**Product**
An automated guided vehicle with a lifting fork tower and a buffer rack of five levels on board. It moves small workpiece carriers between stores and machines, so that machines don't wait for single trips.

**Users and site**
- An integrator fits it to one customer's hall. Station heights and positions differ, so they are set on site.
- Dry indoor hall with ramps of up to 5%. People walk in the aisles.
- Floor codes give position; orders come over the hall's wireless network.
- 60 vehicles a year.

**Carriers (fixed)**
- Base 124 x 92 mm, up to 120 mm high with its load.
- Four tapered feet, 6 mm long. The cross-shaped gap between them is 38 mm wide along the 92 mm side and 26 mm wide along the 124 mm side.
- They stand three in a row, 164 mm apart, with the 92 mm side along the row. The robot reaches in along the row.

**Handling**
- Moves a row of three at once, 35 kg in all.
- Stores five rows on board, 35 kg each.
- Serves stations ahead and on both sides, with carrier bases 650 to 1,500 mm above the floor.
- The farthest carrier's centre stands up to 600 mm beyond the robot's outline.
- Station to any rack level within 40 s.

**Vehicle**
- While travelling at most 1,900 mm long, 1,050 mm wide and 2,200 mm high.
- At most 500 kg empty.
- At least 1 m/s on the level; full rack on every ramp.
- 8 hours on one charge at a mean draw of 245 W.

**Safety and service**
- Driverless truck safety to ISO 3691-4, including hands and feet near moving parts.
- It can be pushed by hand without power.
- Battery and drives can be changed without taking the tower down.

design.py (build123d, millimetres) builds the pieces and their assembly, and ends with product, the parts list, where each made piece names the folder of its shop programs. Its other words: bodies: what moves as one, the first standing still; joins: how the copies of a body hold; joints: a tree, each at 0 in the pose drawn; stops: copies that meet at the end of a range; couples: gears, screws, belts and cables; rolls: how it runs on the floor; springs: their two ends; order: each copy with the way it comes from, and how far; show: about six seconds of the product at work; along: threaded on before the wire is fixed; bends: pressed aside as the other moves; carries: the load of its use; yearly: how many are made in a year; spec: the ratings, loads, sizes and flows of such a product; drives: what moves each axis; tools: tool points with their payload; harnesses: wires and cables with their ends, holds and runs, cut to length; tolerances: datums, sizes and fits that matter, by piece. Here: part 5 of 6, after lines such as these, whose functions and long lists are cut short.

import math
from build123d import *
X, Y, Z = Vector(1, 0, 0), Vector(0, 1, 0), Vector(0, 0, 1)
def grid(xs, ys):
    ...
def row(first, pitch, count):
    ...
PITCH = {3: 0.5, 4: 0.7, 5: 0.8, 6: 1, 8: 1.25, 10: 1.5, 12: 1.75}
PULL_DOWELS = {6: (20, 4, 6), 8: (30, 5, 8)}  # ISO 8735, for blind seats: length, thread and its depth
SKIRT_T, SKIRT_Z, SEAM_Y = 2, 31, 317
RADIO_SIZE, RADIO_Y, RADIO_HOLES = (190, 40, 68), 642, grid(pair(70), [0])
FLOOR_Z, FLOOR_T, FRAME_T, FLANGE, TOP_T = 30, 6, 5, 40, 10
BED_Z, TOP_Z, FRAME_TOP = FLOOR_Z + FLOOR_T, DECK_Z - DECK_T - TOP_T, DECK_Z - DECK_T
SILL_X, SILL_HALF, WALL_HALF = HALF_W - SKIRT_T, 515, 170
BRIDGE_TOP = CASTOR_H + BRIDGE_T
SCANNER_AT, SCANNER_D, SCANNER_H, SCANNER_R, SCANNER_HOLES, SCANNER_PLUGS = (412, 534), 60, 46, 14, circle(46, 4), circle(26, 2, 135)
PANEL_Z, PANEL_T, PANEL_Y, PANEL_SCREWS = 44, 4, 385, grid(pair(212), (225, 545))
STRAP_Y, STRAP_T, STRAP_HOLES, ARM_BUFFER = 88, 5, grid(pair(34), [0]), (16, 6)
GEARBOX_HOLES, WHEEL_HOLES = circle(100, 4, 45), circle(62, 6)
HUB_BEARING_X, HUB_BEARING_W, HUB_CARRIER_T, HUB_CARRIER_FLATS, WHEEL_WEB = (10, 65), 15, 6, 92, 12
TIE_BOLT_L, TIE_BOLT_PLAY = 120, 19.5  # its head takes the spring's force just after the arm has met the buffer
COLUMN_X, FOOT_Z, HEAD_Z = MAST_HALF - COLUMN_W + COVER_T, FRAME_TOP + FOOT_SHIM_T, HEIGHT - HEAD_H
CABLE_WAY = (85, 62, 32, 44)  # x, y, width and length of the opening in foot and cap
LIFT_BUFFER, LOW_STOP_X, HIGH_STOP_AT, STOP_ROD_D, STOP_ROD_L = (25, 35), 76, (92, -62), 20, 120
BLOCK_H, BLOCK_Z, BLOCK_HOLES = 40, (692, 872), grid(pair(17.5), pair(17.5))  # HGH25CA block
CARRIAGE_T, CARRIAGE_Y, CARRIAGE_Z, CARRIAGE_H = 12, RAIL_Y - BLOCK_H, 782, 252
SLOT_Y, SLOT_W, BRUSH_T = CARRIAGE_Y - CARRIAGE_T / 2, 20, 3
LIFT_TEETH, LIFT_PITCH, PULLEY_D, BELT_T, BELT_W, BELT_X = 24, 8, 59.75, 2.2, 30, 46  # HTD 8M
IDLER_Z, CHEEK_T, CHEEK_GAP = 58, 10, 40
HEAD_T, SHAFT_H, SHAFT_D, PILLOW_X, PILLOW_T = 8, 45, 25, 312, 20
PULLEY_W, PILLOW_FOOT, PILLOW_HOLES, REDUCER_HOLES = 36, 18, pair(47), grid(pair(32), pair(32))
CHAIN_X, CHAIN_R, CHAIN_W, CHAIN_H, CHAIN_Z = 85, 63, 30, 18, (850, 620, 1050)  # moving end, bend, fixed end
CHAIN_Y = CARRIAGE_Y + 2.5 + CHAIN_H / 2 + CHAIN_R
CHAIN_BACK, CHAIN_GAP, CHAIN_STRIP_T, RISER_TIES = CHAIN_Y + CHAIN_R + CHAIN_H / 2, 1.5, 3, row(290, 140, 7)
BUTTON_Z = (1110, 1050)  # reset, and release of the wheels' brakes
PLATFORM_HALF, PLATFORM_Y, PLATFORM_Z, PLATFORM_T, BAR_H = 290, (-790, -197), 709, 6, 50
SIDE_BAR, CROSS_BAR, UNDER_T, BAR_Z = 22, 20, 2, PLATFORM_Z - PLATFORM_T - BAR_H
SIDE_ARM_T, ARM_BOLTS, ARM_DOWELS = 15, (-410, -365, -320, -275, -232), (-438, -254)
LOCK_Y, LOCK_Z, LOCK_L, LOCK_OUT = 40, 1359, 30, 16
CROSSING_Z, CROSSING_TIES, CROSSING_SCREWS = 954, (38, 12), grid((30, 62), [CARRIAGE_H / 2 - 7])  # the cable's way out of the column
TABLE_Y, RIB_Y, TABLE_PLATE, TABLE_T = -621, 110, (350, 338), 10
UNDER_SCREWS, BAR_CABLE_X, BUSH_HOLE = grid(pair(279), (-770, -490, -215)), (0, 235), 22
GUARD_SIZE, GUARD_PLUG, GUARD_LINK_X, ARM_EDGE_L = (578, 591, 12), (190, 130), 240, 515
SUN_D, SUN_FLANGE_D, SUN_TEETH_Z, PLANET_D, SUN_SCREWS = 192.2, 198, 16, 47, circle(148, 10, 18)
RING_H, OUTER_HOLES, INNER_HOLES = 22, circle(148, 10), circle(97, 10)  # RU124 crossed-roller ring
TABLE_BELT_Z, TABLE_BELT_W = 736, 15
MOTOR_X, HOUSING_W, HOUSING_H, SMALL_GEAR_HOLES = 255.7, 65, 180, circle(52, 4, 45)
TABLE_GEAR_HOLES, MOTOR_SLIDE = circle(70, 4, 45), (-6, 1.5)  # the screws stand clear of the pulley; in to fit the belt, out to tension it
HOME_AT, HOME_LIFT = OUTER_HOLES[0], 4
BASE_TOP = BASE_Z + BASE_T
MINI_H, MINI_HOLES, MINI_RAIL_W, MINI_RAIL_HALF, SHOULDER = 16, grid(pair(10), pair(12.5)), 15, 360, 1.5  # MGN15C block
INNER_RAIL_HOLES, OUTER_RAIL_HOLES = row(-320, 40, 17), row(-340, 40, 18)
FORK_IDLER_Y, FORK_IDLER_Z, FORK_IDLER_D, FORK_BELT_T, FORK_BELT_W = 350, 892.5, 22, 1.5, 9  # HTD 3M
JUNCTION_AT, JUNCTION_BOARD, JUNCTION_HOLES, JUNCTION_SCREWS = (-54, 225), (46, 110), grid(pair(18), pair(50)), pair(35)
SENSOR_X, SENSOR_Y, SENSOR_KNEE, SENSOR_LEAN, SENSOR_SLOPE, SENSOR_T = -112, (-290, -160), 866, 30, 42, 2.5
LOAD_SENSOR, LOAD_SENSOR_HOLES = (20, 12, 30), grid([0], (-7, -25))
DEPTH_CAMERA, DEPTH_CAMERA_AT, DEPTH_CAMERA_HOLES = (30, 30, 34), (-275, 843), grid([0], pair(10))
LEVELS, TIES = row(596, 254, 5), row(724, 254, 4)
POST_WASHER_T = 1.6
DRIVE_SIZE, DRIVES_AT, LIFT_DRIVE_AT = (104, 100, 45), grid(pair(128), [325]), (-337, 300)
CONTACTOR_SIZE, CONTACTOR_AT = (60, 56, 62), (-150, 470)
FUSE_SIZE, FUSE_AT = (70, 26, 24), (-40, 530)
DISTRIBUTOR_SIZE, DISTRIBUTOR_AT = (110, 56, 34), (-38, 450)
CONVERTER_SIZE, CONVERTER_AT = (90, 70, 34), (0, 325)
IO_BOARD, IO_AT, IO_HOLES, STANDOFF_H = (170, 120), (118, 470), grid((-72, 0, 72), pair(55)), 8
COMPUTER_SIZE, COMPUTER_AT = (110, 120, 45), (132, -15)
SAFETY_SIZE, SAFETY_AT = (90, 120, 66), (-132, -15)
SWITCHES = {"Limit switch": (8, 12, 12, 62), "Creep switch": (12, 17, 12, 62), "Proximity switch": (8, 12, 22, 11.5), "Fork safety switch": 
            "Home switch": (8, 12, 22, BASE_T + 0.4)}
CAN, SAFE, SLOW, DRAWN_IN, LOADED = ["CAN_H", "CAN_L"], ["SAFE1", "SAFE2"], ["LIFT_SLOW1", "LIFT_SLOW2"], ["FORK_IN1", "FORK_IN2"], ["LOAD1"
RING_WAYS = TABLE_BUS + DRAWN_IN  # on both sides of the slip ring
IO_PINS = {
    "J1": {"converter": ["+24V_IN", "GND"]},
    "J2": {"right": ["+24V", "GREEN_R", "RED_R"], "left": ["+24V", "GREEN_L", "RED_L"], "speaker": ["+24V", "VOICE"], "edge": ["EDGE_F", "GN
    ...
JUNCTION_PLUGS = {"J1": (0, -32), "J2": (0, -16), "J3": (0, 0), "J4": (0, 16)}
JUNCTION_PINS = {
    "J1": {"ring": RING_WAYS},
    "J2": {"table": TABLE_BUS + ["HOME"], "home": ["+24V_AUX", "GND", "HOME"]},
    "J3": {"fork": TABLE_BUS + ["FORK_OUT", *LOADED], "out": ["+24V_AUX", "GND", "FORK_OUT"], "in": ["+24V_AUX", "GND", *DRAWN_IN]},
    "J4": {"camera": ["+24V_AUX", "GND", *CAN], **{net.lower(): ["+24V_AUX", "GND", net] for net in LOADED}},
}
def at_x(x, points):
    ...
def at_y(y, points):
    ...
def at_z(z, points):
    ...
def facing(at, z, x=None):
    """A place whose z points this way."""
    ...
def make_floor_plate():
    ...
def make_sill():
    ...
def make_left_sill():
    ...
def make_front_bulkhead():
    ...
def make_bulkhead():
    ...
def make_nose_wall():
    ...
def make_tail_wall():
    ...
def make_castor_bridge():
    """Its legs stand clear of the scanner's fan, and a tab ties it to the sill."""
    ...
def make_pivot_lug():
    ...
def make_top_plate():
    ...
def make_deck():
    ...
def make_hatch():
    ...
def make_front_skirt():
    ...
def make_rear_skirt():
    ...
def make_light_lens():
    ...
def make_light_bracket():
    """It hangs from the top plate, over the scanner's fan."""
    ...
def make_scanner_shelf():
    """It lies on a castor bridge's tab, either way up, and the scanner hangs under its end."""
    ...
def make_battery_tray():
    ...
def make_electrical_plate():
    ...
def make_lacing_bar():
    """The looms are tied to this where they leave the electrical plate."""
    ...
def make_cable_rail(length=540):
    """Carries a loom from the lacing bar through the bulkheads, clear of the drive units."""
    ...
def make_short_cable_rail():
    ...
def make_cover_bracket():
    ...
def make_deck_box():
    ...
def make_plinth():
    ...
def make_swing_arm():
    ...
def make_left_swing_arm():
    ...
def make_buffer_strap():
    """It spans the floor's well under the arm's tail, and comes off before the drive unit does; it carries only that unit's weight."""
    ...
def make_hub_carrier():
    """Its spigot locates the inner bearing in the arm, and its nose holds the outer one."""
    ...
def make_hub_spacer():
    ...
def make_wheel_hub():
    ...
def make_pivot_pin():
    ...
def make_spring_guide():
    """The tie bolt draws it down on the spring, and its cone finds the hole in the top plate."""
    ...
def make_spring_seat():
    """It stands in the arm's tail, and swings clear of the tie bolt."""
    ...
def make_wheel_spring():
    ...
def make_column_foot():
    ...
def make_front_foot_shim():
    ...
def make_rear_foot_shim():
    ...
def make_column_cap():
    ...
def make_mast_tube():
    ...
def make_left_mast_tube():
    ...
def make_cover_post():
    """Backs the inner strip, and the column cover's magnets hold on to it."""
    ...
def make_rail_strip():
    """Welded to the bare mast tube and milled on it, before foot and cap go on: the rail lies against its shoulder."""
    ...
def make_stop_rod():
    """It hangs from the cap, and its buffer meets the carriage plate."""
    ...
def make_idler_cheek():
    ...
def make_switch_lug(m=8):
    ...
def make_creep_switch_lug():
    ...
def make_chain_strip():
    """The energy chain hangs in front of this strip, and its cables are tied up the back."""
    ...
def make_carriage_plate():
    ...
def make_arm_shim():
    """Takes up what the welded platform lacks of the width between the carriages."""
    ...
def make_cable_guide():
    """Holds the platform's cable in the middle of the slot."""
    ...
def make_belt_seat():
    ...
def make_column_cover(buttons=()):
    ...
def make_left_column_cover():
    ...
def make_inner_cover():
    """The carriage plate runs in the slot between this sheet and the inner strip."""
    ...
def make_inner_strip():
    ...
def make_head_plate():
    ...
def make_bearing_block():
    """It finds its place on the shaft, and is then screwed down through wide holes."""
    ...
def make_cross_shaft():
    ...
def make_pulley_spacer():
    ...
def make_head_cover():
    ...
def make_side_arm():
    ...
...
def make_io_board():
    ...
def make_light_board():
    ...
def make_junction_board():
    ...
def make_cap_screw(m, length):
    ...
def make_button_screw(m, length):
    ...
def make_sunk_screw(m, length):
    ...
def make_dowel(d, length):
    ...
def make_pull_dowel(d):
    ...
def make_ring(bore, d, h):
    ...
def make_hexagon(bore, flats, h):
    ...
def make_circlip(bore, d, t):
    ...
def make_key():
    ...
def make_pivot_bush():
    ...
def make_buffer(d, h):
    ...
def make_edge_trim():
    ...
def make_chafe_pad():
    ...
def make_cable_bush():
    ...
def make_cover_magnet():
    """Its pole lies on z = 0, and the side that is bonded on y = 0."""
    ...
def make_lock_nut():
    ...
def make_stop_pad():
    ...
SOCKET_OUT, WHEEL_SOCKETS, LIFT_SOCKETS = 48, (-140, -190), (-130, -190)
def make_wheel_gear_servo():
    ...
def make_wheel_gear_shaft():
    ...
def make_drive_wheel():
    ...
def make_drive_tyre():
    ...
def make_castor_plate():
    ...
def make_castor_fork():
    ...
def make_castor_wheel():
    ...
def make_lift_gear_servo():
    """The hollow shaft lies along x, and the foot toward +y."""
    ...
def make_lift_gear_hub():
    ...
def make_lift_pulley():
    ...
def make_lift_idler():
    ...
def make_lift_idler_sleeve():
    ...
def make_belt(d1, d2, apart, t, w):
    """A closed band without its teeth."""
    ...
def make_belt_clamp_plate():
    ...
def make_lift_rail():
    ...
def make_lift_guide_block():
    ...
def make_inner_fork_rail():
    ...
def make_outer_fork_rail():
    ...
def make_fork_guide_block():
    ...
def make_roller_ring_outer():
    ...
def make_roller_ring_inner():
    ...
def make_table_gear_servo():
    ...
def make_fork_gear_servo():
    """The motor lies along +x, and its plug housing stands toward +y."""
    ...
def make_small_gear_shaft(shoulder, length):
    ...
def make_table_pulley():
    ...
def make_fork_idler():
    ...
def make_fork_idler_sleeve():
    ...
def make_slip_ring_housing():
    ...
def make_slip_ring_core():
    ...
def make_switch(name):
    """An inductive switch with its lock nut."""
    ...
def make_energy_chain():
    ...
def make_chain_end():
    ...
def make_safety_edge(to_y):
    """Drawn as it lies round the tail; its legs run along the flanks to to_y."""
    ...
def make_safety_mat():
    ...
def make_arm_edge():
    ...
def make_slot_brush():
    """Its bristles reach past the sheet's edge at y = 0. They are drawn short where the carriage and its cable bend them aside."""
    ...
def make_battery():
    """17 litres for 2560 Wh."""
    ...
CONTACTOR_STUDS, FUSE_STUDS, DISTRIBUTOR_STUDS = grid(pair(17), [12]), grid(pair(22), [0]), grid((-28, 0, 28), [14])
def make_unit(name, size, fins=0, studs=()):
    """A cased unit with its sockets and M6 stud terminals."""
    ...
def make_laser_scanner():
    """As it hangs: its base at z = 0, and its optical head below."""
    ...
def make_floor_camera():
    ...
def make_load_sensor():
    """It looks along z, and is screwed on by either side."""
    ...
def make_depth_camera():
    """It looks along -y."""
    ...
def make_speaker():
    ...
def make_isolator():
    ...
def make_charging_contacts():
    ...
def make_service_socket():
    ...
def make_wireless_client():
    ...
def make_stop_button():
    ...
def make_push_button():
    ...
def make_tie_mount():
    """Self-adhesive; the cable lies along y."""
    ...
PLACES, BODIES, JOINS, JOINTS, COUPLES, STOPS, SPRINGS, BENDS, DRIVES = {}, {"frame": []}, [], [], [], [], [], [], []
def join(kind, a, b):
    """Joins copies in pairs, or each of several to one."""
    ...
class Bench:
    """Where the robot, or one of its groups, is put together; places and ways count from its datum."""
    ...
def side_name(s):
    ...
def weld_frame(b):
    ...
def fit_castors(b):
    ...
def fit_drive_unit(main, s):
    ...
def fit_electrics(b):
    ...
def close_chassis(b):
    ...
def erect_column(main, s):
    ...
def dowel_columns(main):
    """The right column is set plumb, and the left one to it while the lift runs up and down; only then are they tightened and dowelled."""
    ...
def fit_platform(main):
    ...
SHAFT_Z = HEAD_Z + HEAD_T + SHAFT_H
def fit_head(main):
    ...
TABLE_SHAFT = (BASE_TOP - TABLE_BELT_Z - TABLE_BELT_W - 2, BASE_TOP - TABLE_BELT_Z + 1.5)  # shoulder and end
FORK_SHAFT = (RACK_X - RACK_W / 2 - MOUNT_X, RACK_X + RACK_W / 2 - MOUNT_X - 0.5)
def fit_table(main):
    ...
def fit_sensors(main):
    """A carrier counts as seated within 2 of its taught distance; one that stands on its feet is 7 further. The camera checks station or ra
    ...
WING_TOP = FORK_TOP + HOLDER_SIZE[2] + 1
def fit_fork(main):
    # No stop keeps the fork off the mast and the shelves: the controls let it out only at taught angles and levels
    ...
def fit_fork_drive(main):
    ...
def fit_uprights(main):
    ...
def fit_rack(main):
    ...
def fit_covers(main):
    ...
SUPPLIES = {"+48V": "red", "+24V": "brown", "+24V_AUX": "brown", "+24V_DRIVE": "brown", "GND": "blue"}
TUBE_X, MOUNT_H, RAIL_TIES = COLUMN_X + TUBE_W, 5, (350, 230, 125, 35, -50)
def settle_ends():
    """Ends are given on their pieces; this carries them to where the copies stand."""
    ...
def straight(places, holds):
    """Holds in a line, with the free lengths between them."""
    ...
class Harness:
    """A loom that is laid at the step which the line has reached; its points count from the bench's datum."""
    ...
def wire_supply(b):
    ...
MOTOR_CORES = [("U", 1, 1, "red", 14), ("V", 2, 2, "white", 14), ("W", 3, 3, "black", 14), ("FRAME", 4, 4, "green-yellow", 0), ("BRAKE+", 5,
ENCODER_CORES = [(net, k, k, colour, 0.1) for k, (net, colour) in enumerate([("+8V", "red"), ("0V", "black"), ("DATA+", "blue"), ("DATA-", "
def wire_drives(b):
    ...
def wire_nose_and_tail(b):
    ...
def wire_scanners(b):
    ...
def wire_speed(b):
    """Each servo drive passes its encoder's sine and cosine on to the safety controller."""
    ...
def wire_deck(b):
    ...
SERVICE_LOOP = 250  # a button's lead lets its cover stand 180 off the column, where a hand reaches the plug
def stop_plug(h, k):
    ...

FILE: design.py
def wire_mast(b):
    way_x = COLUMN_X + CABLE_WAY[0]
    for plate, z, way in (("Column foot-2", FOOT_Z + 1, [-10 * X, 40 * Z, -100 * X]), ("Column cap-2", HEAD_Z - 2, -X)):
        join("glue", b.fit("Chafe pad", facing((CABLE_WAY[2] / 2 - way_x, CABLE_WAY[1], z), -X), way, 60), [plate])
    h = Harness(b, "Lift motor")
    h.plug("power", "Servo drive-3", "motor")
    h.plug("feedback", "Servo drive-3", "encoder")
    h.end("motor", "Lift gear servo-1", "M23 6", (SOCKET_OUT, 0, LIFT_SOCKETS[0]), X)
    h.end("encoder", "Lift gear servo-1", "M12 8", (SOCKET_OUT, 0, LIFT_SOCKETS[1]), X)
    riser = h.up_mast(36, row(330, 276, 6), 17)
    h.run(*riser)
    h.run("power", 393, (-352, 170, 72), (-388, 75, 145), (-way_x, 54, 200), riser[0])
    h.run("feedback", 378, (-352, 170, 100), (-392, 88, 155), (-way_x - 6, 66, 200), riser[0])
    h.run(riser[-1], 465, (-way_x, 54, 1835), (-330, 40, 1905), "motor")
    h.run(riser[-1], 480, (-way_x, 72, 1835), (-345, 78, 1885), "encoder")
    h.cable("6x2.5 screened cable", 12, "power", "motor", MOTOR_CORES)
    h.cable("8x0.14 screened cable, twisted pairs", 5.4, "feedback", "encoder", ENCODER_CORES)
    h = Harness(b, "Left column")
    h.board("IO board-1", IO_PINS, "J6")
    stop_plug(h, 2)
    for key, copy in (("low", "Limit switch-1"), ("slow", "Creep switch-1"), ("high", "Limit switch-2")):
        h.switch(key, copy)
    riser = h.up_mast(60, row(250, 240, 5), 9.6)
    for k, (key, z) in enumerate(zip(("reset", "release"), BUTTON_Z), 1):
        h.end(key, f"Push button-{k}", "JST XH 2", (0, 0, -24), -Z, X, keyed="by length and label")
        h.feed(key, "AWG22", 0.1)
        h.run(riser[-3], SERVICE_LOOP + (z - BUTTON_Z[1]) / 2, (-404, 45, z - 45), (-406, 15, z + 5), (-400, 45, z + 30), key, cover="sleeve")
    h.run("J6", 115, (55, 405, 115), *h.under_bar((5, -135), -4, 9.6), 170, (-195, 376, 130), h.mount("bridge", "Castor bridge-3", (-295, 395, BRIDGE_TOP), Z, X, 9.6),
          200, h.mount("sill", "Left sill-1", (FRAME_T - SILL_X, 290, 150), X, Y, 9.6), 315, (-way_x, 165, 150), (-390, 95, 160), (-388, 68, 200), *riser, cover="braid")
    h.run("low", 75, (-396, 50, 280), riser[0])
    h.run("slow", 112, (-397, 54, 786), riser[4])
    h.run(riser[-1], SERVICE_LOOP, (-404, 45, 1255), (-406, 15, 1305), (-400, 45, 1330), "stop", cover="sleeve")
    h.run(riser[-1], 291, *h.up_mast(60, [1500], 3.5), 125, "high")
    h = Harness(b, "Right column")
    h.board("IO board-1", IO_PINS, "J7")
    stop_plug(h, 1)
    h.plug("fuse", "Distributor-1", "platform", keyed="by colour")
    h.end("ring", "Slip ring core-1", "Mini-Fit 2x5", (0, 12, BAR_Z + BAR_H / 2 - BASE_TOP), Y, X, fitted_in_place=True)
    h.lead("ring", "8x0.25 screened chain cable, twisted pairs", 6.8, 0.8, first=3)
    h.cable("2x1.0 chain cable", 6.3, "fuse", "ring", [(net, k, k, SUPPLIES[net], 4.7) for k, net in enumerate(RING_WAYS[:2], 1)])
    h.end("mat", "Safety mat-1", "JST XH 2", (*GUARD_PLUG, 0), Z, X)
    h.lead("mat", "2x0.14 chain cable")
    h.run("J7", 190, (205, 450, 122), h.mount("bridge", "Castor bridge-1", (305, 395, BRIDGE_TOP), Z, X, 12.6))
    h.run("fuse", 100, (8, 418, 130), *h.under_bar((60, 135), -4, 6.3), 180, (195, 378, 130), "bridge")
    riser = straight(RISER_TIES, [h.tie(f"strip{k}", "Chain strip-1", (way_x, CHAIN_BACK + CHAIN_GAP + CHAIN_STRIP_T + 6.3, z), Z) for k, z in enumerate(RISER_TIES, 1)])
    h.run("bridge", 195, h.mount("sill", "Sill-1", (SILL_X - FRAME_T, 290, 150), -X, Y, 12.6), 360, (way_x, 165, 150), (way_x, 95, 160), (way_x, 72, 200), (way_x, 104, 260), *riser, cover="ties")
    h.run(riser[-1], 110, h.mount("button", "Mast tube-1", (TUBE_X, 80, 1230), X, Z, 4.5), SERVICE_LOOP, (385, 50, 1270), (400, 10, 1310), (400, 40, 1338), "stop", cover="sleeve")
    h.run(riser[-1], 345, (way_x + 8, 100, 1200), (way_x + 8, 62, 1232), (way_x + 8, 24, 1195), (way_x, 58, 1138),
          h.tie("fixed", "Energy chain-1", (way_x, CHAIN_Y + CHAIN_R, CHAIN_Z[2] + 24), -Z))
    h.run("fixed", round(CHAIN_Z[2] + 24 + CHAIN_Z[0] + 14 - 2 * CHAIN_Z[1] + math.pi * CHAIN_R), (way_x, CHAIN_Y, CHAIN_Z[1] - CHAIN_R),
          h.tie("moving", "Chain end-1", (way_x, CHAIN_Y - CHAIN_R, CHAIN_Z[0] + 14), -Z), chain=True)
    bar_z, under = BAR_Z + BAR_H / 2, BAR_Z + BAR_H
    crossing = [h.tie(f"guide{k}", "Cable guide-1", (COLUMN_X + x, SLOT_Y, CROSSING_Z), X) for k, x in enumerate(CROSSING_TIES, 1)]
    h.run("moving", 119, crossing[0], CROSSING_TIES[0] - CROSSING_TIES[1], crossing[1], 224, (286, SLOT_Y, 950), (262, SLOT_Y, 905),
          h.mount("arm", "Side arm-1", (PLATFORM_HALF, SLOT_Y, CARRIAGE_Z), -X, Z, 12.6, "lift"), cover="grey braid")
    h.run("arm", 315, (262, -95, 690), (BAR_CABLE_X[1], -205, bar_z), h.mount("plate1", "Platform plate-1", (BAR_CABLE_X[1], -300, under), -Z, Y, 12.6, "lift"),
          188, h.mount("plate2", "Platform plate-1", (110, -410, under), -Z, X, 12.6, "lift"), 255, (BAR_CABLE_X[0], -505, bar_z), "ring", cover="grey braid")
    h.run("plate1", 150, (240, -385, 690), (200, -392, 685), "mat")


def wire_arm_edge(b, s, edge):
    """The mat's loop runs out through the edge and back, ahead of its end resistor."""
    h = Harness(b, f"{side_name(s).title()} arm edge")
    h.end("mat", "Safety mat-1", "M5 4", (s * GUARD_LINK_X, GUARD_SIZE[1] / 2, -GUARD_SIZE[2] / 2), Y)
    h.end("edge", edge, "lead", (-s * SIDE_ARM_T / 2, 60, -4), -s * X)
    h.run("mat", 72, "edge")
    h.cable("4x0.14 cable", 3.7, "mat", "edge", [(f"{net}_{side_name(s).upper()}", k, k, "black", 0.01) for k, net in enumerate(("OUT+", "OUT-", "BACK+", "BACK-"), 1)])


def wire_table(b):
    h = Harness(b, "Table")

    def base(key, x, y, along, d):
        return h.mount(key, "Fork base-1", (x, y, BASE_TOP), Z, along, d)

    h.board("Junction board-1", JUNCTION_PINS, *JUNCTION_PINS)
    h.end("ring", "Slip ring housing-1", "lead", (-28, 0, 13), -X, Y)
    h.end("table", "Table gear servo-1", "Micro-Fit 2x5", (-30, 0, -24), -X, Y)
    h.end("fork", "Fork gear servo-1", "Micro-Fit 2x6", (143, 50, -16), X, Y, after="@fork drive")
    for key, amps in (("ring", 4.7), ("table", 2.3), ("fork", 2.3)):
        h.feed(key, "AWG20", amps)
    for key, piece in (("home", "Home switch"), ("out", "Proximity switch"), ("in", "Fork safety switch")):
        h.switch(key, piece + "-1")
    for k, net in enumerate(LOADED, 1):
        h.sensor(net.lower(), f"Load sensor-{k}", (LOAD_SENSOR[0] / 2, 0, -16), X)
    h.sensor("camera", "Depth camera-1", (12, DEPTH_CAMERA[1] / 2, 8), Y)
    base("trunk", -54, 125, Y, 14.5)
    for ref, (x, y) in JUNCTION_PLUGS.items():
        h.run("trunk", 148 + 1.25 * y, (-54, JUNCTION_AT[1] + y - 18, 830 + 0.375 * y), ref, cover="grey sleeve")
    h.run("table", 72, base("arm", 165, 36, X, 6.8), 135, base("near", 44, 70, X, 9.2), 130, "trunk", cover="grey sleeve")
    h.run("home", 115, (76, 18, 808), (76, 55, 788), "near", cover="grey sleeve")
    h.run("in", 110, (74, 100, 792), "near", cover="grey sleeve")
    h.run("out", 90, base("front", 15, -57, X, 4.1), 150, (-44, -38, 779), base("far", -54, 45, Y, 11.8), 81, "trunk", cover="grey sleeve")
    h.run("ring", 60, "far", cover="grey sleeve")
    upright = h.mount("upright", "Sensor bracket-1", (SENSOR_X + SENSOR_T, -226, 818), X, Z, 9.2)
    h.run(upright, 135, (-75, -218, 782), base("mount", -38, -165, Y, 9.2), 80.5, base("pinion", -38, -85, Y, 9.2), 135, (-54, -5, 782), "far", cover="grey sleeve")
    for key, length in (("camera", 58), ("load1", 95), ("load2", 92)):
        h.run(key, length, upright)
    h.run("load3", 80, h.mount("strip", "Sensor bracket-1", on_slope(-100, -16, SENSOR_T), SENSOR_IN, Y, 3.5), 165, (-96, -165, 860), upright)
    h.run("fork", 225, (-80, 95, 872), (-64, 145, 836), (-62, 205, 830), "J3", cover="sleeve")


CHASSIS, LINE, TABLE = Bench("open chassis"), Bench("robot"), Bench("table", Pos(0, TABLE_Y), "table")
TABLE.steps = LINE.steps
weld_frame(CHASSIS)
fit_castors(CHASSIS)
fit_drive_unit(CHASSIS, 1)
fit_drive_unit(CHASSIS, -1)
fit_electrics(CHASSIS)
wire_supply(CHASSIS)
wire_drives(CHASSIS)
wire_nose_and_tail(CHASSIS)
wire_scanners(CHASSIS)
wire_speed(CHASSIS)
close_chassis(LINE)
wire_deck(LINE)
erect_column(LINE, 1)
erect_column(LINE, -1)
fit_platform(LINE)
fit_head(LINE)
dowel_columns(LINE)
fit_uprights(LINE)
fit_table(TABLE)
fit_sensors(TABLE)
wire_mast(LINE)
fit_fork(TABLE)
wire_table(TABLE)
fit_fork_drive(TABLE)
fit_rack(LINE)
fit_covers(LINE)
settle_ends()


def copies(name, piece):
    return [at * piece for at in PLACES[name]]


if __name__ == "__main__":
    assembly = Compound(children=[
        *copies("Floor plate", make_floor_plate()),  # Floor plate
        *copies("Castor bridge", make_castor_bridge()),  # Castor bridge
        *copies("Front bulkhead", make_front_bulkhead()),  # Front bulkhead
        *copies("Bulkhead", make_bulkhead()),  # Bulkhead
        *copies("Pivot lug", make_pivot_lug()),  # Pivot lug
        *copies("Sill", make_sill()),  # Sill
        *copies("Left sill", make_left_sill()),  # Left sill
        *copies("Nose wall", make_nose_wall()),  # Nose wall
        *copies("Tail wall", make_tail_wall()),  # Tail wall
        *copies("Castor plate", make_castor_plate()),  # Castor plate
        *copies("Castor fork", make_castor_fork()),  # Castor fork
        *copies("Castor wheel", make_castor_wheel()),  # Castor wheel
        *copies("Swing arm", make_swing_arm()),  # Swing arm
        *copies("Left swing arm", make_left_swing_arm()),  # Left swing arm
        *copies("Pivot bush", make_pivot_bush()),  # Pivot bush
        *copies("Hub bearing outer", make_ring(50.1, 68, HUB_BEARING_W)),  # Hub bearing outer
        *copies("Hub bearing inner", make_ring(40, 50, HUB_BEARING_W)),  # Hub bearing inner
        *copies("Hub carrier", make_hub_carrier()),  # Hub carrier
        *copies("Hub spacer", make_hub_spacer()),  # Hub spacer
        *copies("Wheel hub", make_wheel_hub()),  # Wheel hub
        *copies("Hub circlip", make_circlip(37.5, 46, 1.75)),  # Hub circlip
        *copies("Wheel gear servo", make_wheel_gear_servo()),  # Wheel gear servo
        *copies("Wheel gear shaft", make_wheel_gear_shaft()),  # Wheel gear shaft
        *copies("Drive wheel", make_drive_wheel()),  # Drive wheel
        *copies("Drive tyre", make_drive_tyre()),  # Drive tyre
        *copies("Buffer strap", make_buffer_strap()),  # Buffer strap
        *copies("Buffer", make_buffer(*ARM_BUFFER)),  # Buffer
        *copies("Pivot pin", make_pivot_pin()),  # Pivot pin
        *copies("Pin circlip", make_circlip(15.2, 20, 1)),  # Pin circlip
        *copies("Spring seat", make_spring_seat()),  # Spring seat
        *copies("Spring guide", make_spring_guide()),  # Spring guide
        *copies("Tie bolt", make_cap_screw(8, TIE_BOLT_L)),  # Tie bolt
        *copies("Wheel spring", make_wheel_spring()),  # Wheel spring
        *copies("Floor camera", make_floor_camera()),  # Floor camera
        *copies("Electrical plate", make_electrical_plate()),  # Electrical plate
        *copies("Servo drive", make_unit("Servo drive", DRIVE_SIZE, 11)),  # Servo drive
        *copies("Converter", make_unit("Converter", CONVERTER_SIZE, 9)),  # Converter
        *copies("Contactor", make_unit("Contactor", CONTACTOR_SIZE, studs=CONTACTOR_STUDS)),  # Contactor
        *copies("Main fuse", make_unit("Main fuse", FUSE_SIZE, studs=FUSE_STUDS)),  # Main fuse
        *copies("Distributor", make_unit("Distributor", DISTRIBUTOR_SIZE, studs=DISTRIBUTOR_STUDS)),  # Distributor
        *copies("Lacing bar", make_lacing_bar()),  # Lacing bar
        *copies("Board spacer", make_ring(3.2, 6, STANDOFF_H)),  # Board spacer
        *copies("IO board", make_io_board()),  # IO board
        *copies("Plate spacer", make_ring(5.3, 10, PANEL_Z - BED_Z)),  # Plate spacer
        *copies("Cable rail", make_cable_rail()),  # Cable rail
        *copies("Short cable rail", make_short_cable_rail()),  # Short cable rail
        *copies("Edge trim", make_edge_trim()),  # Edge trim
        *copies("Battery tray", make_battery_tray()),  # Battery tray
        *copies("Battery", make_battery()),  # Battery
        *copies("Speaker", make_speaker()),  # Speaker
        *copies("Isolator", make_isolator()),  # Isolator
        *copies("Charging contacts", make_charging_contacts()),  # Charging contacts
        *copies("Service socket", make_service_socket()),  # Service socket

        *copies("Scanner shelf", make_scanner_shelf()),  # Scanner shelf
        *copies("Laser scanner", make_laser_scanner()),  # Laser scanner
        *copies("Light bracket", make_light_bracket()),  # Light bracket
        *copies("Standoff", make_ring(3, 4.2, STANDOFF_H)),  # Standoff
        *copies("Light board", make_light_board()),  # Light board
        *copies("Tie mount", make_tie_mount()),  # Tie mount
        *copies("Top plate", make_top_plate()),  # Top plate
        *copies("Deck", make_deck()),  # Deck
        *copies("Cover bracket", make_cover_bracket()),  # Cover bracket
        *copies("Vehicle computer", make_unit("Vehicle computer", COMPUTER_SIZE, 12)),  # Vehicle computer
        *copies("Safety controller", make_unit("Safety controller", SAFETY_SIZE)),  # Safety controller
        *copies("Column foot", make_column_foot()),  # Column foot
        *copies("Front foot shim", make_front_foot_shim()),  # Front foot shim
        *copies("Rear foot shim", make_rear_foot_shim()),  # Rear foot shim
        *copies("Idler cheek", make_idler_cheek()),  # Idler cheek
        *copies("Mast tube", make_mast_tube()),  # Mast tube
        *copies("Chain strip", make_chain_strip()),  # Chain strip
        *copies("Rail strip", make_rail_strip()),  # Rail strip
        *copies("Cover post", make_cover_post()),  # Cover post
        *copies("Column cap", make_column_cap()),  # Column cap
        *copies("Stop rod", make_stop_rod()),  # Stop rod
        *copies("Lift buffer", make_buffer(*LIFT_BUFFER)),  # Lift buffer
        *copies("Lift rail", make_lift_rail()),  # Lift rail
        *copies("Lift guide block", make_lift_guide_block()),  # Lift guide block
        *copies("Carriage plate", make_carriage_plate()),  # Carriage plate
        *copies("Lift idler sleeve", make_lift_idler_sleeve()),  # Lift idler sleeve
        *copies("Lift idler", make_lift_idler()),  # Lift idler
        *copies("Lock nut", make_lock_nut()),  # Lock nut
        *copies("Inner cover", make_inner_cover()),  # Inner cover
        *copies("Inner strip", make_inner_strip()),  # Inner strip
        *copies("Slot brush", make_slot_brush()),  # Slot brush
        *copies("Energy chain", make_energy_chain()),  # Energy chain
        *copies("Chain end", make_chain_end()),  # Chain end
        *copies("Cable guide", make_cable_guide()),  # Cable guide
        *copies("Dowel 8x20", make_dowel(8, 20)),  # Dowel 8x20
        *copies("Left mast tube", make_left_mast_tube()),  # Left mast tube
        *copies("Switch lug", make_switch_lug()),  # Switch lug
        *copies("Creep switch lug", make_creep_switch_lug()),  # Creep switch lug
        *copies("Limit switch", make_switch("Limit switch")),  # Limit switch
        *copies("Creep switch", make_switch("Creep switch")),  # Creep switch
        *copies("Platform plate", make_platform_plate()),  # Platform plate
        *copies("Platform side bar", make_platform_side_bar()),  # Platform side bar
        *copies("Platform rib", make_platform_rib()),  # Platform rib
        *copies("Platform front bar", make_platform_front_bar()),  # Platform front bar
        *copies("Platform rear bar", make_platform_rear_bar()),  # Platform rear bar
        *copies("Side arm", make_side_arm()),  # Side arm
        *copies("Left side arm", make_left_side_arm()),  # Left side arm
        *copies("Arm shim", make_arm_shim()),  # Arm shim
        *copies("Pull dowel 6x20", make_pull_dowel(6)),  # Pull dowel 6x20
        *copies("Pull dowel 8x30", make_pull_dowel(8)),  # Pull dowel 8x30
        *copies("Lock screw", make_cap_screw(10, LOCK_L)),  # Lock screw
        *copies("Cable bush", make_cable_bush()),  # Cable bush
        *copies("Head plate", make_head_plate()),  # Head plate
        *copies("Lift gear servo", make_lift_gear_servo()),  # Lift gear servo
        *copies("Lift gear hub", make_lift_gear_hub()),  # Lift gear hub
        *copies("Cross shaft", make_cross_shaft()),  # Cross shaft
        *copies("Key", make_key()),  # Key
        *copies("Bearing block", make_bearing_block()),  # Bearing block
        *copies("Shaft bearing outer", make_ring(32.64, 47, 12)),  # Shaft bearing outer
        *copies("Shaft bearing inner", make_ring(25, 32.04, 12)),  # Shaft bearing inner
        *copies("Pulley spacer", make_pulley_spacer()),  # Pulley spacer
        *copies("Lift pulley", make_lift_pulley()),  # Lift pulley
        *copies("Washer M8", make_ring(8.4, 32, 3)),  # Washer M8
        *copies("Belt seat", make_belt_seat()),  # Belt seat
        *copies("Lift belt", make_belt(PULLEY_D, PULLEY_D, SHAFT_Z - FOOT_Z - IDLER_Z, BELT_T, BELT_W)),  # Lift belt
        *copies("Belt clamp plate", make_belt_clamp_plate()),  # Belt clamp plate
        *copies("Rack upright", make_rack_upright()),  # Rack upright
        *copies("Upright cap", make_upright_cap()),  # Upright cap
        *copies("Rack tie", make_rack_tie()),  # Rack tie
        *copies("Rivet nut", make_ring(4, 6, 11)),  # Rivet nut
        *copies("Left rack upright", make_left_rack_upright()),  # Left rack upright
        *copies("Table plate", make_table_plate()),  # Table plate
        *copies("Sun pulley", make_sun_pulley()),  # Sun pulley
        *copies("Roller ring outer", make_roller_ring_outer()),  # Roller ring outer
        *copies("Roller ring inner", make_roller_ring_inner()),  # Roller ring inner
        *copies("Home spacer", make_ring(5.3, 9, HOME_LIFT)),  # Home spacer
        *copies("Table hub", make_table_hub()),  # Table hub
        *copies("Fork base", make_fork_base()),  # Fork base
        *copies("Table gear servo", make_table_gear_servo()),  # Table gear servo
        *copies("Table gear shaft", make_small_gear_shaft(*TABLE_SHAFT)),  # Table gear shaft
        *copies("Table pulley", make_table_pulley()),  # Table pulley
        *copies("Washer M5", make_ring(5.3, 20, 1.5)),  # Washer M5
        *copies("Table belt", make_belt(SUN_D, PLANET_D, MOTOR_X, BELT_T, TABLE_BELT_W)),  # Table belt
        *copies("Slip ring housing", make_slip_ring_housing()),  # Slip ring housing
        *copies("Slip ring core", make_slip_ring_core()),  # Slip ring core
        *copies("Home switch", make_switch("Home switch")),  # Home switch
        *copies("Proximity switch", make_switch("Proximity switch")),  # Proximity switch
        *copies("Fork safety switch", make_switch("Fork safety switch")),  # Fork safety switch
        *copies("Sensor bracket", make_sensor_bracket()),  # Sensor bracket
        *copies("Load sensor", make_load_sensor()),  # Load sensor
        *copies("Depth camera", make_depth_camera()),  # Depth camera
        *copies("Inspection lid", make_inspection_lid()),  # Inspection lid
        *copies("Junction board", make_junction_board()),  # Junction board
        *copies("Motor housing", make_motor_housing()),  # Motor housing
        *copies("Housing cap", make_housing_cap()),  # Housing cap
        *copies("Housing foot", make_housing_foot()),  # Housing foot
        *copies("Chafe pad", make_chafe_pad()),  # Chafe pad
        *copies("Fork beam", make_fork_beam()),  # Fork beam
        *copies("Fork guide block", make_fork_guide_block()),  # Fork guide block
        *copies("Block shim", make_block_shim()),  # Block shim
        *copies("Middle stage", make_middle_stage()),  # Middle stage
        *copies("Inner fork rail", make_inner_fork_rail()),  # Inner fork rail
        *copies("Outer fork rail", make_outer_fork_rail()),  # Outer fork rail
        *copies("Fork rack", make_fork_rack()),  # Fork rack
        *copies("Idler yoke", make_idler_yoke()),  # Idler yoke
        *copies("Fork idler sleeve", make_fork_idler_sleeve()),  # Fork idler sleeve
        *copies("Fork idler", make_fork_idler()),  # Fork idler
        *copies("Dowel 5x20", make_dowel(5, 20)),  # Dowel 5x20
        *copies("Stop dog", make_stop_dog()),  # Stop dog
        *copies("Stop pad", make_stop_pad()),  # Stop pad
        *copies("Fork belt", make_belt(FORK_IDLER_D, FORK_IDLER_D, 2 * FORK_IDLER_Y, FORK_BELT_T, FORK_BELT_W)),  # Fork belt
        *copies("Lower belt clamp", make_lower_belt_clamp()),  # Lower belt clamp
        *copies("Clamp backing", make_clamp_backing()),  # Clamp backing
        *copies("Clamp shim", make_clamp_shim()),  # Clamp shim
        *copies("Riser", make_riser()),  # Riser
        *copies("Switch bracket", make_switch_bracket()),  # Switch bracket
        *copies("Front switch bracket", make_front_switch_bracket()),  # Front switch bracket
        *copies("Motor mount", make_motor_mount()),  # Motor mount
        *copies("Fork gear servo", make_fork_gear_servo()),  # Fork gear servo
        *copies("Fork gear shaft", make_small_gear_shaft(*FORK_SHAFT)),  # Fork gear shaft
        *copies("Fork pinion", make_fork_pinion()),  # Fork pinion
        *copies("Upper belt clamp", make_upper_belt_clamp()),  # Upper belt clamp
        *copies("Belt anchor", make_belt_anchor()),  # Belt anchor
        *copies("Fork top plate", make_fork_top_plate()),  # Fork top plate
        *copies("Dowel 4x12", make_dowel(4, 12)),  # Dowel 4x12
        *copies("Holder", make_holder()),  # Holder
        *copies("Holder bar", make_holder_bar()),  # Holder bar
        *copies("Fork side bar", make_fork_side_bar()),  # Fork side bar
        *copies("Left fork side bar", make_left_fork_side_bar()),  # Left fork side bar
        *copies("Post foot", make_post_foot()),  # Post foot
        *copies("Front post", make_front_post()),  # Front post
        *copies("Post cap", make_post_cap()),  # Post cap
        *copies("Rear post", make_rear_post()),  # Rear post
        *copies("Rack back bar", make_rack_back_bar()),  # Rack back bar
        *copies("Rack side bar", make_rack_side_bar()),  # Rack side bar
        *copies("Shelf", make_shelf()),  # Shelf
        *copies("Shelf pad", make_shelf_pad()),  # Shelf pad
        *copies("Left shelf", make_left_shelf()),  # Left shelf
        *copies("Washer M4", make_ring(4.3, 12, POST_WASHER_T)),  # Washer M4
        *copies("Column cover", make_column_cover()),  # Column cover
        *copies("Cover magnet", make_cover_magnet()),  # Cover magnet
        *copies("Stop button", make_stop_button()),  # Stop button
        *copies("Stop button nut", make_hexagon(22, 26, 6)),  # Stop button nut
        *copies("Push button", make_push_button()),  # Push button
        *copies("Left column cover", make_left_column_cover()),  # Left column cover
        *copies("Head cover", make_head_cover()),  # Head cover
        *copies("Deck box", make_deck_box()),  # Deck box
        *copies("Plinth", make_plinth()),  # Plinth
        *copies("Wireless client", make_wireless_client()),  # Wireless client
        *copies("Front skirt", make_front_skirt()),  # Front skirt
        *copies("Front safety edge", make_safety_edge(1 - SEAM_Y)),  # Front safety edge
        *copies("Rear safety edge", make_safety_edge(SEAM_Y + 1)),  # Rear safety edge
        *copies("Light lens", make_light_lens()),  # Light lens
        *copies("Rear skirt", make_rear_skirt()),  # Rear skirt
        *copies("Junction cover", make_junction_cover()),  # Junction cover
        *copies("Under cover", make_under_cover()),  # Under cover
        *copies("Safety mat", make_safety_mat()),  # Safety mat
        *copies("Arm edge", make_arm_edge()),  # Arm edge
        *copies("Hatch", make_hatch()),  # Hatch
        *copies("Black screw M3x6, thread lock", make_button_screw(3, 6)),  # Black screw M3x6, thread lock
        *copies("Button screw M3x6, thread lock", make_button_screw(3, 6)),  # Button screw M3x6, thread lock
        *copies("Button screw M3x8, thread lock", make_button_screw(3, 8)),  # Button screw M3x8, thread lock
        *copies("Button screw M4x8, thread lock", make_button_screw(4, 8)),  # Button screw M4x8, thread lock
        *copies("Button screw M4x12, thread lock", make_button_screw(4, 12)),  # Button screw M4x12, thread lock
        *copies("Button screw M4x14, thread lock", make_button_screw(4, 14)),  # Button screw M4x14, thread lock
        *copies("Button screw M5x8, thread lock", make_button_screw(5, 8)),  # Button screw M5x8, thread lock
        *copies("Button screw M5x12, thread lock", make_button_screw(5, 12)),  # Button screw M5x12, thread lock
        *copies("Button screw M5x20, thread lock", make_button_screw(5, 20)),  # Button screw M5x20, thread lock
        *copies("Cap screw M3x10, thread lock", make_cap_screw(3, 10)),  # Cap screw M3x10, thread lock
        *copies("Cap screw M3x14, thread lock", make_cap_screw(3, 14)),  # Cap screw M3x14, thread lock
        *copies("Cap screw M3x30, thread lock", make_cap_screw(3, 30)),  # Cap screw M3x30, thread lock
        *copies("Cap screw M4x8, thread lock", make_cap_screw(4, 8)),  # Cap screw M4x8, thread lock
        *copies("Cap screw M4x16, thread lock", make_cap_screw(4, 16)),  # Cap screw M4x16, thread lock
        *copies("Cap screw M5x16, thread lock", make_cap_screw(5, 16)),  # Cap screw M5x16, thread lock
        *copies("Cap screw M5x20, thread lock", make_cap_screw(5, 20)),  # Cap screw M5x20, thread lock
        *copies("Cap screw M5x25, thread lock", make_cap_screw(5, 25)),  # Cap screw M5x25, thread lock
        *copies("Cap screw M5x30, thread lock", make_cap_screw(5, 30)),  # Cap screw M5x30, thread lock
        *copies("Cap screw M6x12, thread lock", make_cap_screw(6, 12)),  # Cap screw M6x12, thread lock
        *copies("Cap screw M6x18, thread lock", make_cap_screw(6, 18)),  # Cap screw M6x18, thread lock
        *copies("Cap screw M6x20, thread lock", make_cap_screw(6, 20)),  # Cap screw M6x20, thread lock
        *copies("Cap screw M6x30, thread lock", make_cap_screw(6, 30)),  # Cap screw M6x30, thread lock
        *copies("Cap screw M6x55, thread lock", make_cap_screw(6, 55)),  # Cap screw M6x55, thread lock
        *copies("Cap screw M8x16, thread lock", make_cap_screw(8, 16)),  # Cap screw M8x16, thread lock
        *copies("Cap screw M8x20, thread lock", make_cap_screw(8, 20)),  # Cap screw M8x20, thread lock
        *copies("Cap screw M8x25, thread lock", make_cap_screw(8, 25)),  # Cap screw M8x25, thread lock
        *copies("Cap screw M8x30, thread lock", make_cap_screw(8, 30)),  # Cap screw M8x30, thread lock
        *copies("Cap screw M10x20, thread lock", make_cap_screw(10, 20)),  # Cap screw M10x20, thread lock
        *copies("Cap screw M10x25, thread lock", make_cap_screw(10, 25)),  # Cap screw M10x25, thread lock
        *copies("Cap screw M10x75, thread lock", make_cap_screw(10, 75)),  # Cap screw M10x75, thread lock
        *copies("Sunk screw M3x8, thread lock", make_sunk_screw(3, 8)),  # Sunk screw M3x8, thread lock
        *copies("Sunk screw M3x12, thread lock", make_sunk_screw(3, 12)),  # Sunk screw M3x12, thread lock
        *copies("Sunk screw M3x40, thread lock", make_sunk_screw(3, 40)),  # Sunk screw M3x40, thread lock
        *copies("Sunk screw M4x10, thread lock", make_sunk_screw(4, 10)),  # Sunk screw M4x10, thread lock
        *copies("Sunk screw M4x20, thread lock", make_sunk_screw(4, 20)),  # Sunk screw M4x20, thread lock
        *copies("Sunk screw M5x10, thread lock", make_sunk_screw(5, 10)),  # Sunk screw M5x10, thread lock
        *copies("Sunk screw M5x16, thread lock", make_sunk_screw(5, 16)),  # Sunk screw M5x16, thread lock
        *copies("Sunk screw M5x20, thread lock", make_sunk_screw(5, 20)),  # Sunk screw M5x20, thread lock
        *copies("Sunk screw M5x30, thread lock", make_sunk_screw(5, 30)),  # Sunk screw M5x30, thread lock
        *copies("Sunk screw M6x20, thread lock", make_sunk_screw(6, 20)),  # Sunk screw M6x20, thread lock
        *copies("Sunk screw M6x30, thread lock", make_sunk_screw(6, 30)),  # Sunk screw M6x30, thread lock
        *copies("Sunk screw M8x20, thread lock", make_sunk_screw(8, 20)),  # Sunk screw M8x20, thread lock
    ])


def made(material, finish, *names):
    return {name: {"folder": name.lower().replace(" ", "_"), "material": material, "finish": finish} for name in names}


def unit(name, material, finish, **grams):
    """The pieces of one bought unit, each with its mass."""
    return {piece.replace("_", " "): {"bought": name, "material": material, "finish": finish, "grams": g} for piece, g in grams.items()}


def threads(points, way, d, depth, male=False, pitch=0):
    return [{"male": male, "d": d, "pitch": pitch or PITCH[d], "from": at, "to": at + way * depth} for at in points]


BLUE, WHITE, BLACK, SILVER, GREY = "#3212e8 paint", "#f2f2f3 paint", "#1c1c1d paint", "aluminium", "#8a8d92 paint"
S235, DC01, C45, AL6061, AL6063, AL5052 = "mild steel S235", "steel DC01", "steel C45", "aluminium 6061-T6", "aluminium 6063-T6", "aluminium 5052-H32"
SCREW_STANDARD = {"Cap": "ISO4762", "Button": "ISO7380", "Black": "ISO7380", "Sunk": "ISO10642"}
ORIGIN = [Vector()]

PIECES = {
    **made(S235, GREY, "Floor plate", "Sill", "Left sill", "Front bulkhead", "Bulkhead", "Nose wall", "Tail wall", "Castor bridge", "Pivot lug"),
    **made(S235, BLUE, "Top plate"),
    **made(S235, WHITE, "Column foot", "Column cap", "Mast tube", "Left mast tube", "Cover post", "Rail strip", "Idler cheek", "Switch lug", "Creep switch lug", "Chain strip", "Stop rod"),
    **made(S235, BLACK, "Head plate"),
    **made(S235, "zinc steel", "Carriage plate", "Upper belt clamp", "Buffer strap", "Fork base"),
    **made(DC01, BLUE, "Front skirt", "Rear skirt"),
    **made(AL5052, WHITE, "Column cover", "Left column cover", "Plinth"),
    **made(AL5052, "#c9c9cc paint", "Inner cover", "Inner strip"),
    **made(AL5052, BLACK, "Deck box", "Head cover"),
    **made(DC01, "zinc steel", "Light bracket", "Scanner shelf", "Battery tray", "Cover bracket", "Lacing bar", "Cable rail", "Short cable rail", "Cable guide"),
    **made(C45, "zinc steel", "Middle stage"),
    **made(C45, "blackened steel", "Wheel hub", "Hub spacer", "Pivot pin", "Pulley spacer", "Fork rack", "Fork pinion"),
    **made("hardened shaft steel", "steel", "Cross shaft"),
    **made("spring steel", "blackened steel", "Wheel spring"),
    **made("stainless steel 304", "stainless steel", "Holder bar", "Switch bracket", "Front switch bracket", "Clamp shim", "Block shim", "Arm shim", "Front foot shim", "Rear foot shim"),
    **made(AL5052, BLUE, "Deck", "Hatch"),
    **made(AL5052, SILVER, "Electrical plate", "Under cover", "Junction cover", "Sensor bracket", "Shelf", "Left shelf"),
    **made(AL6061, SILVER, "Swing arm", "Left swing arm", "Hub carrier", "Spring guide", "Spring seat", "Belt seat", "Bearing block", "Side arm", "Left side arm", "Platform plate", "Platform side bar", "Platform front bar",
           "Platform rear bar", "Platform rib", "Table plate", "Sun pulley", "Table hub", "Housing cap", "Housing foot", "Riser", "Fork beam", "Idler yoke", "Stop dog",
           "Lower belt clamp", "Clamp backing", "Belt anchor", "Motor mount", "Fork top plate"),
    **made("aluminium 7075-T6", SILVER, "Fork side bar", "Left fork side bar"),
    **made(AL6061, "#dedee0 paint", "Post cap", "Post foot", "Upright cap", "Rack tie"),
    **made(AL6063, "#dedee0 paint", "Front post", "Rear post", "Rack side bar", "Rack back bar", "Rack upright", "Left rack upright"),
    **made(AL6063, SILVER, "Motor housing", "Shelf pad"),
    **made("acetal (POM)", "#1e1e1e plastic", "Holder", "Inspection lid"),
    **made("acrylic", "#08f050 plastic", "Light lens"),
    **made("FR4", "green plastic", "IO board", "Light board", "Junction board"),
    # The screws' thread lock is a dry polyamide patch (DIN 267-28), never a liquid; the standard's number doesn't say so
    **{name: {"bought": f"{SCREW_STANDARD[name.split()[0]]} {name.split()[2].strip(',')}", "finish": "blackened steel" if "Black" in name else "zinc steel"} for name in PLACES if " screw M" in name},
    **{name: {"bought": "ISO2338 " + name.split()[-1]} for name in PLACES if name.startswith("Dowel")},
    "Lock nut": {"bought": "ISO7040 M10"},
    "Standoff": {"bought": "STANDOFF M3x8"},  # of the self-clinching kind
    "Shaft bearing inner": {"bought": "BEARING 6005"},
    "Shaft bearing outer": {"bought": "BEARING 6005"},
    **unit("sealed ball bearing 6008-2RS 40 x 68 x 15", "steel", "steel", Hub_bearing_inner=70, Hub_bearing_outer=120),
    **unit("crossed roller bearing RU124X UU 80 x 165 x 22", "steel", "steel", Roller_ring_inner=1150, Roller_ring_outer=1460),
    **unit("socket head cap screw M8 x 120, 12.9, fully threaded, with locking patch", "steel", "zinc steel", Tie_bolt=45),
    **unit("socket head cap screw M10 x 30, 12.9, fully threaded, with locking patch", "steel", "zinc steel", Lock_screw=30),
    **unit("circlip DIN 471 40 x 1.75", "spring steel", "blackened steel", Hub_circlip=6),
    **unit("circlip DIN 471 16 x 1", "spring steel", "blackened steel", Pin_circlip=1),
    **unit("dowel pin with M4 pulling thread and air flat, ISO 8735 6 m6 x 20", "steel", "steel", Pull_dowel_6x20=4),
    **unit("dowel pin with M5 pulling thread and air flat, ISO 8735 8 m6 x 30", "steel", "steel", Pull_dowel_8x30=10),
    **unit("parallel key DIN 6885 A 8 x 7 x 28", "steel", "steel", Key=11),
    **unit("shaft end washer 8.4 x 32 x 3", "steel", "zinc steel", Washer_M8=17),
    **unit("shaft end washer 5.3 x 20 x 1.5", "steel", "zinc steel", Washer_M5=3),
    **unit("heavy washer DIN 7349 4.3 x 12 x 1.6", "steel", "zinc steel", Washer_M4=1),
    **unit("spacer sleeve 5.3 x 9 x 4", "steel", "zinc steel", Home_spacer=1),
    **unit("block magnet 40 x 15 x 10, ferrite, 20 N", "steel", "blackened steel", Cover_magnet=29),
    **unit("edge trim for 5 mm plate, cut to 120", "rubber EPDM", "black rubber", Edge_trim=5),
    **unit("self-adhesive rubber pad 26 x 26 x 2", "rubber EPDM", "black rubber", Chafe_pad=2),
    **unit("push-in cable grommet 18 for a hole of 22", "rubber EPDM", "black rubber", Cable_bush=4),
    **unit("flush rivet nut M4, 6 x 11", "steel", "zinc steel", Rivet_nut=1),
    **unit("spacer sleeve 5.3 x 10 x 8", "steel", "zinc steel", Plate_spacer=4),
    **unit("spacer sleeve 3.2 x 6 x 8", "brass", "nickel", Board_spacer=1),
    **unit("flanged sintered bronze bush 16 x 20 x 19", "sintered bronze", "bronze", Pivot_bush=18),
    **unit("rubber buffer 16 x 6 with M6 stud", "rubber NR", "black rubber", Buffer=6),
    **unit("rubber buffer 25 x 35 with M6 stud", "rubber NR", "black rubber", Lift_buffer=28),
    **unit("self-adhesive strip brush, nylon bristles 10 long, cut to 1613", "PA6", "#c9c9cc plastic", Slot_brush=55),
    **unit("self-adhesive polyurethane bumper pad 20 x 9 x 4", "rubber", "black rubber", Stop_pad=1),
    **unit("servo gear motor 48 V 750 W with planetary gearbox 20:1, 43 N m at the output, SIL 2 sin/cos encoder, brake 64 N m at the output", "steel", "#2a2b2e paint", Wheel_gear_servo=6200, Wheel_gear_shaft=500),
    **unit("servo gear motor 48 V 750 W with right-angle hollow-shaft gearbox 20:1, 42 N m at the output, SIL 2 multi-turn absolute sin/cos encoder, brake 64 N m at the output", "steel", "#2a2b2e paint", Lift_gear_servo=7400, Lift_gear_hub=800),
    **unit("servo gear motor 48 V 200 W with planetary gearbox 25:1, 14 N m at the output, CANopen driver with STO, absolute encoder, brake 32 N m at the output", "steel", "#2a2b2e paint", Table_gear_servo=2300, Table_gear_shaft=150),
    **unit("servo gear motor 48 V 200 W with right-angle gearbox 30:1, 13 N m at the output, CANopen driver with STO, absolute encoder, brake 39 N m at the output", "steel", "#2a2b2e paint", Fork_gear_servo=2900, Fork_gear_shaft=150),
    **unit("flanged AGV drive wheel 150 x 50, polyurethane on steel, 400 kg", "steel", "zinc steel", Drive_wheel=1950),
    **unit("flanged AGV drive wheel 150 x 50, polyurethane on steel, 400 kg", "polyurethane", "#303030 plastic", Drive_tyre=290),
    **unit("AGV twin-wheel swivel castor 75 x 2 x 25, 300 kg", "steel", "zinc steel", Castor_plate=480, Castor_fork=600),
    **unit("AGV twin-wheel swivel castor 75 x 2 x 25, 300 kg", "polyurethane", "#303030 plastic", Castor_wheel=320),
    **unit("timing pulley HTD 8M 24 teeth for 30 mm, bore 25, keyway in line with a groove", "steel", "blackened steel", Lift_pulley=600),
    **unit("timing idler HTD 8M 24 teeth for 30 mm, on two ball bearings", "steel", "blackened steel", Lift_idler=620, Lift_idler_sleeve=90),
    **unit("timing pulley HTD 8M 19 teeth for 15 mm, bore 14 with keyway", "aluminium", SILVER, Table_pulley=75),
    **unit("timing idler HTD 3M 24 teeth for 9 mm, on two ball bearings", "steel", "steel", Fork_idler=12, Fork_idler_sleeve=3),
    **unit("timing belt HTD 8M, 8 mm pitch, 30 wide, steel cord, open length 3460, both cut from one roll", "rubber", "#e8e8e4 plastic", Lift_belt=700),
    **unit("timing belt HTD 912-8M-15, 8 mm pitch, polyurethane", "rubber", "#d8d8d6 plastic", Table_belt=80),
    **unit("timing belt HTD 3M, 3 mm pitch, 9 wide, steel cord, open length 1472", "rubber", "#d8d8d6 plastic", Fork_belt=35),
    **unit("belt clamp plate 8M for 30 mm", "aluminium", SILVER, Belt_clamp_plate=75),
    **unit("profile rail HGR25R, size 25, 1470 long", "steel", "steel", Lift_rail=4720),
    **unit("profile rail block HGH25CA, size 25, with wipers", "steel", "steel", Lift_guide_block=510),
    **unit("profile rail MGN15, size 15, 720 long, tapped from below", "stainless steel", "stainless steel", Inner_fork_rail=760),
    **unit("profile rail MGN15, size 15, 720 long", "stainless steel", "stainless steel", Outer_fork_rail=760),
    **unit("profile rail block MGN15C, size 15, with wipers", "stainless steel", "stainless steel", Fork_guide_block=59),
    **unit("flanged slip ring, 2 x 15 A and 8 x 2 A", "aluminium", SILVER, Slip_ring_housing=260, Slip_ring_core=120),
    **unit("inductive proximity switch M8 x 1, 24 V PNP, 4 mm", "stainless steel", "stainless steel", Proximity_switch=14),
    **unit("inductive proximity switch M8 x 1, shielded for flush mounting in steel, 24 V PNP, 2 mm", "stainless steel", "stainless steel", Home_switch=14),
    **unit("inductive safety switch M12 x 1, flush, 24 V, two OSSDs, PL d, 4 mm", "stainless steel", "stainless steel", Fork_safety_switch=28),
    **unit("inductive safety switch M12 x 1, long body, flush, 24 V, two OSSDs, PL d, 4 mm", "stainless steel", "stainless steel", Creep_switch=45),
    **unit("miniature laser distance sensor 24 V 0.5 W, 30 to 120 mm, PNP output for a taught window", "ABS", "black plastic", Load_sensor=12),
    **unit("time-of-flight depth camera 24 V 3 W, 60 x 45 degrees, 2 m, with zone evaluation and CANopen", "aluminium", SILVER, Depth_camera=65),
    **unit("inductive limit switch M8 x 1, long body, 24 V PNP, 4 mm", "stainless steel", "stainless steel", Limit_switch=24),
    **unit("energy chain 14 x 22, R63, with end brackets", "PA6", "black plastic", Energy_chain=330, Chain_end=5),
    **unit("self-adhesive safety edge 10 x 18, 8k2, formed to the front skirt, with long legs for the flanks", "rubber EPDM", "black rubber", Front_safety_edge=410),
    **unit("self-adhesive safety edge 10 x 18, 8k2, formed to the rear skirt", "rubber EPDM", "black rubber", Rear_safety_edge=220),
    **unit("self-adhesive pressure-sensitive safety mat 578 x 591 x 12, foam-backed, active to its rim, 8k2, with two loop sockets", "rubber EPDM", "#b8b8ba plastic", Safety_mat=1610),
    **unit("self-adhesive safety edge 15 x 12 x 515, four-wire", "rubber EPDM", "#b8b8ba plastic", Arm_edge=70),
    **unit("LiFePO4 battery pack 51.2 V 50 Ah with BMS protection, thermistors, an 80 A fuse, isolated CAN, a wake input that opens the main port to a charger, and a switched charge port with a 25 A fuse", "steel", "#33363b paint", Battery=26000),
    **unit("servo drive 48 V 20 A, 60 A peak, CANopen, STO, brake output, encoder loop-through", "aluminium", "#26282b paint", Servo_drive=650),
    **unit("two-channel safety contactor 48 V 80 A, coils 24 V with suppressors", "PBT-GF30", "black plastic", Contactor=480),
    **unit("fuse holder with 50 A 58 V fuse", "PBT-GF30", "black plastic", Main_fuse=70),
    **unit("fused power distributor 58 V, 3 x 20 A, 10 A and 5 A, with precharge relay and 22 ohm 25 W resistor", "PBT-GF30", "grey plastic", Distributor=220),
    **unit("DC-DC converter 48 V to 24 V 200 W with 7.5 A input fuse", "aluminium", SILVER, Converter=450),
    **unit("fanless vehicle computer 24 V 20 W with CAN and four Ethernet ports, two with PoE", "aluminium", "#26282b paint", Vehicle_computer=900),
    **unit("safety controller 24 V 6 W, PL d, with CANopen Safety, speed and position monitors for three sin/cos encoders, and four scanner ports fused at 1 A", "PC", "#e8c015 plastic", Safety_controller=560),
    **unit("safety laser scanner 270 degrees, 24 V 4 W, with switched protective fields and Ethernet", "PC", "black plastic", Laser_scanner=280),
    **unit("floor-code camera with ring light, PoE 4 W", "aluminium", "#26282b paint", Floor_camera=210),
    **unit("voice alarm speaker 24 V 5 W", "ABS", "black plastic", Speaker=260),
    **unit("battery isolator switch 58 V 100 A", "PBT-GF30", "#c0281e plastic", Isolator=240),
    **unit("charging contact block, two poles, 58 V 30 A", "PBT-GF30", "black plastic", Charging_contacts=280),
    **unit("panel charging socket with flap, two shrouded poles 58 V 50 A and two pilot contacts", "PBT-GF30", "black plastic", Service_socket=190),
    **unit("wireless client with built-in antennas, PoE 5 W", "ABS", "#d4d4d6 plastic", Wireless_client=320),
    **unit("emergency stop button 22 mm, two break contacts", "PA6", "#d01818 plastic", Stop_button=45, Stop_button_nut=3),
    **unit("push button 22 mm, one make contact", "PA6", "#1848c8 plastic", Push_button=25),
    **unit("self-adhesive cable tie mount 16 x 16", "PA6", "#d8d8d6 plastic", Tie_mount=1),
}
THREADS = {
    "Rivet nut": threads(ORIGIN, Z, 4, 11),
    "Buffer": threads(ORIGIN, -Z, 6, 6, male=True),
    "Lift buffer": threads(ORIGIN, -Z, 6, 6, male=True),
    "Laser scanner": threads(at_z(0, SCANNER_HOLES), -Z, 4, 10),
    "Wheel gear servo": threads(at_z(0, GEARBOX_HOLES), -Z, 6, 12),
    "Lift gear servo": threads(at_y(SHAFT_H, REDUCER_HOLES), -Y, 8, 16),
    "Table gear servo": threads(at_z(0, TABLE_GEAR_HOLES), -Z, 5, 10),
    "Fork gear servo": threads(at_z(0, SMALL_GEAR_HOLES), -Z, 5, 10),
    "Table gear shaft": threads([TABLE_SHAFT[1] * Z], -Z, 5, 13),
    "Fork gear shaft": threads([FORK_SHAFT[1] * Z], -Z, 5, 13),
    "Tie bolt": threads(ORIGIN, -Z, 8, TIE_BOLT_L, male=True),
    "Lock screw": threads(ORIGIN, -Z, 10, LOCK_L, male=True),
    "Lift guide block": threads(at_y(BLOCK_H, BLOCK_HOLES), -Y, 6, 8),
    "Fork guide block": threads(at_y(MINI_H, [(v, u) for u, v in MINI_HOLES]), -Y, 3, 4),
    "Inner fork rail": threads(at_y(0, grid([0], INNER_RAIL_HOLES)), Y, 4, 7),
    "Roller ring inner": threads(at_z(RING_H, INNER_HOLES), -Z, 5, RING_H),
    "Wireless client": threads(at_z(0, RADIO_HOLES), Z, 4, 10),
    **{name: threads(ORIGIN, Z, d, front, male=True, pitch=1) for name, (d, _, _, front) in SWITCHES.items()},
    **{f"Pull dowel {d}x{length}": threads([length * Z], -Z, m, deep) for d, (length, m, deep) in PULL_DOWELS.items()},
    "Load sensor": threads(at_y(LOAD_SENSOR[1] / 2, LOAD_SENSOR_HOLES), -Y, 3, LOAD_SENSOR[1]),
    "Depth camera": threads(at_x(0, DEPTH_CAMERA_HOLES), X, 4, 8),
    "Stop button": threads(ORIGIN, -Z, 22, 24, male=True, pitch=1),
    "Push button": threads(ORIGIN, -Z, 22, 24, male=True, pitch=1),
    "Stop button nut": threads(ORIGIN, Z, 22, 6, pitch=1),
}
for name, listed in THREADS.items():
    PIECES[name]["threads"] = listed
for name in ("Hub circlip", "Pin circlip", "Slot brush"):
    PIECES[name]["flexible"] = True
PIECES = {name: piece for name, piece in PIECES.items() if name in PLACES}

SHELF_LIFT, PAYLOAD_KG = LEVELS[3] - WING_TOP, 35
PAYLOAD_N, RATED = round(9.81 * PAYLOAD_KG), {drive["joint"]: drive["rated"] for drive in DRIVES}
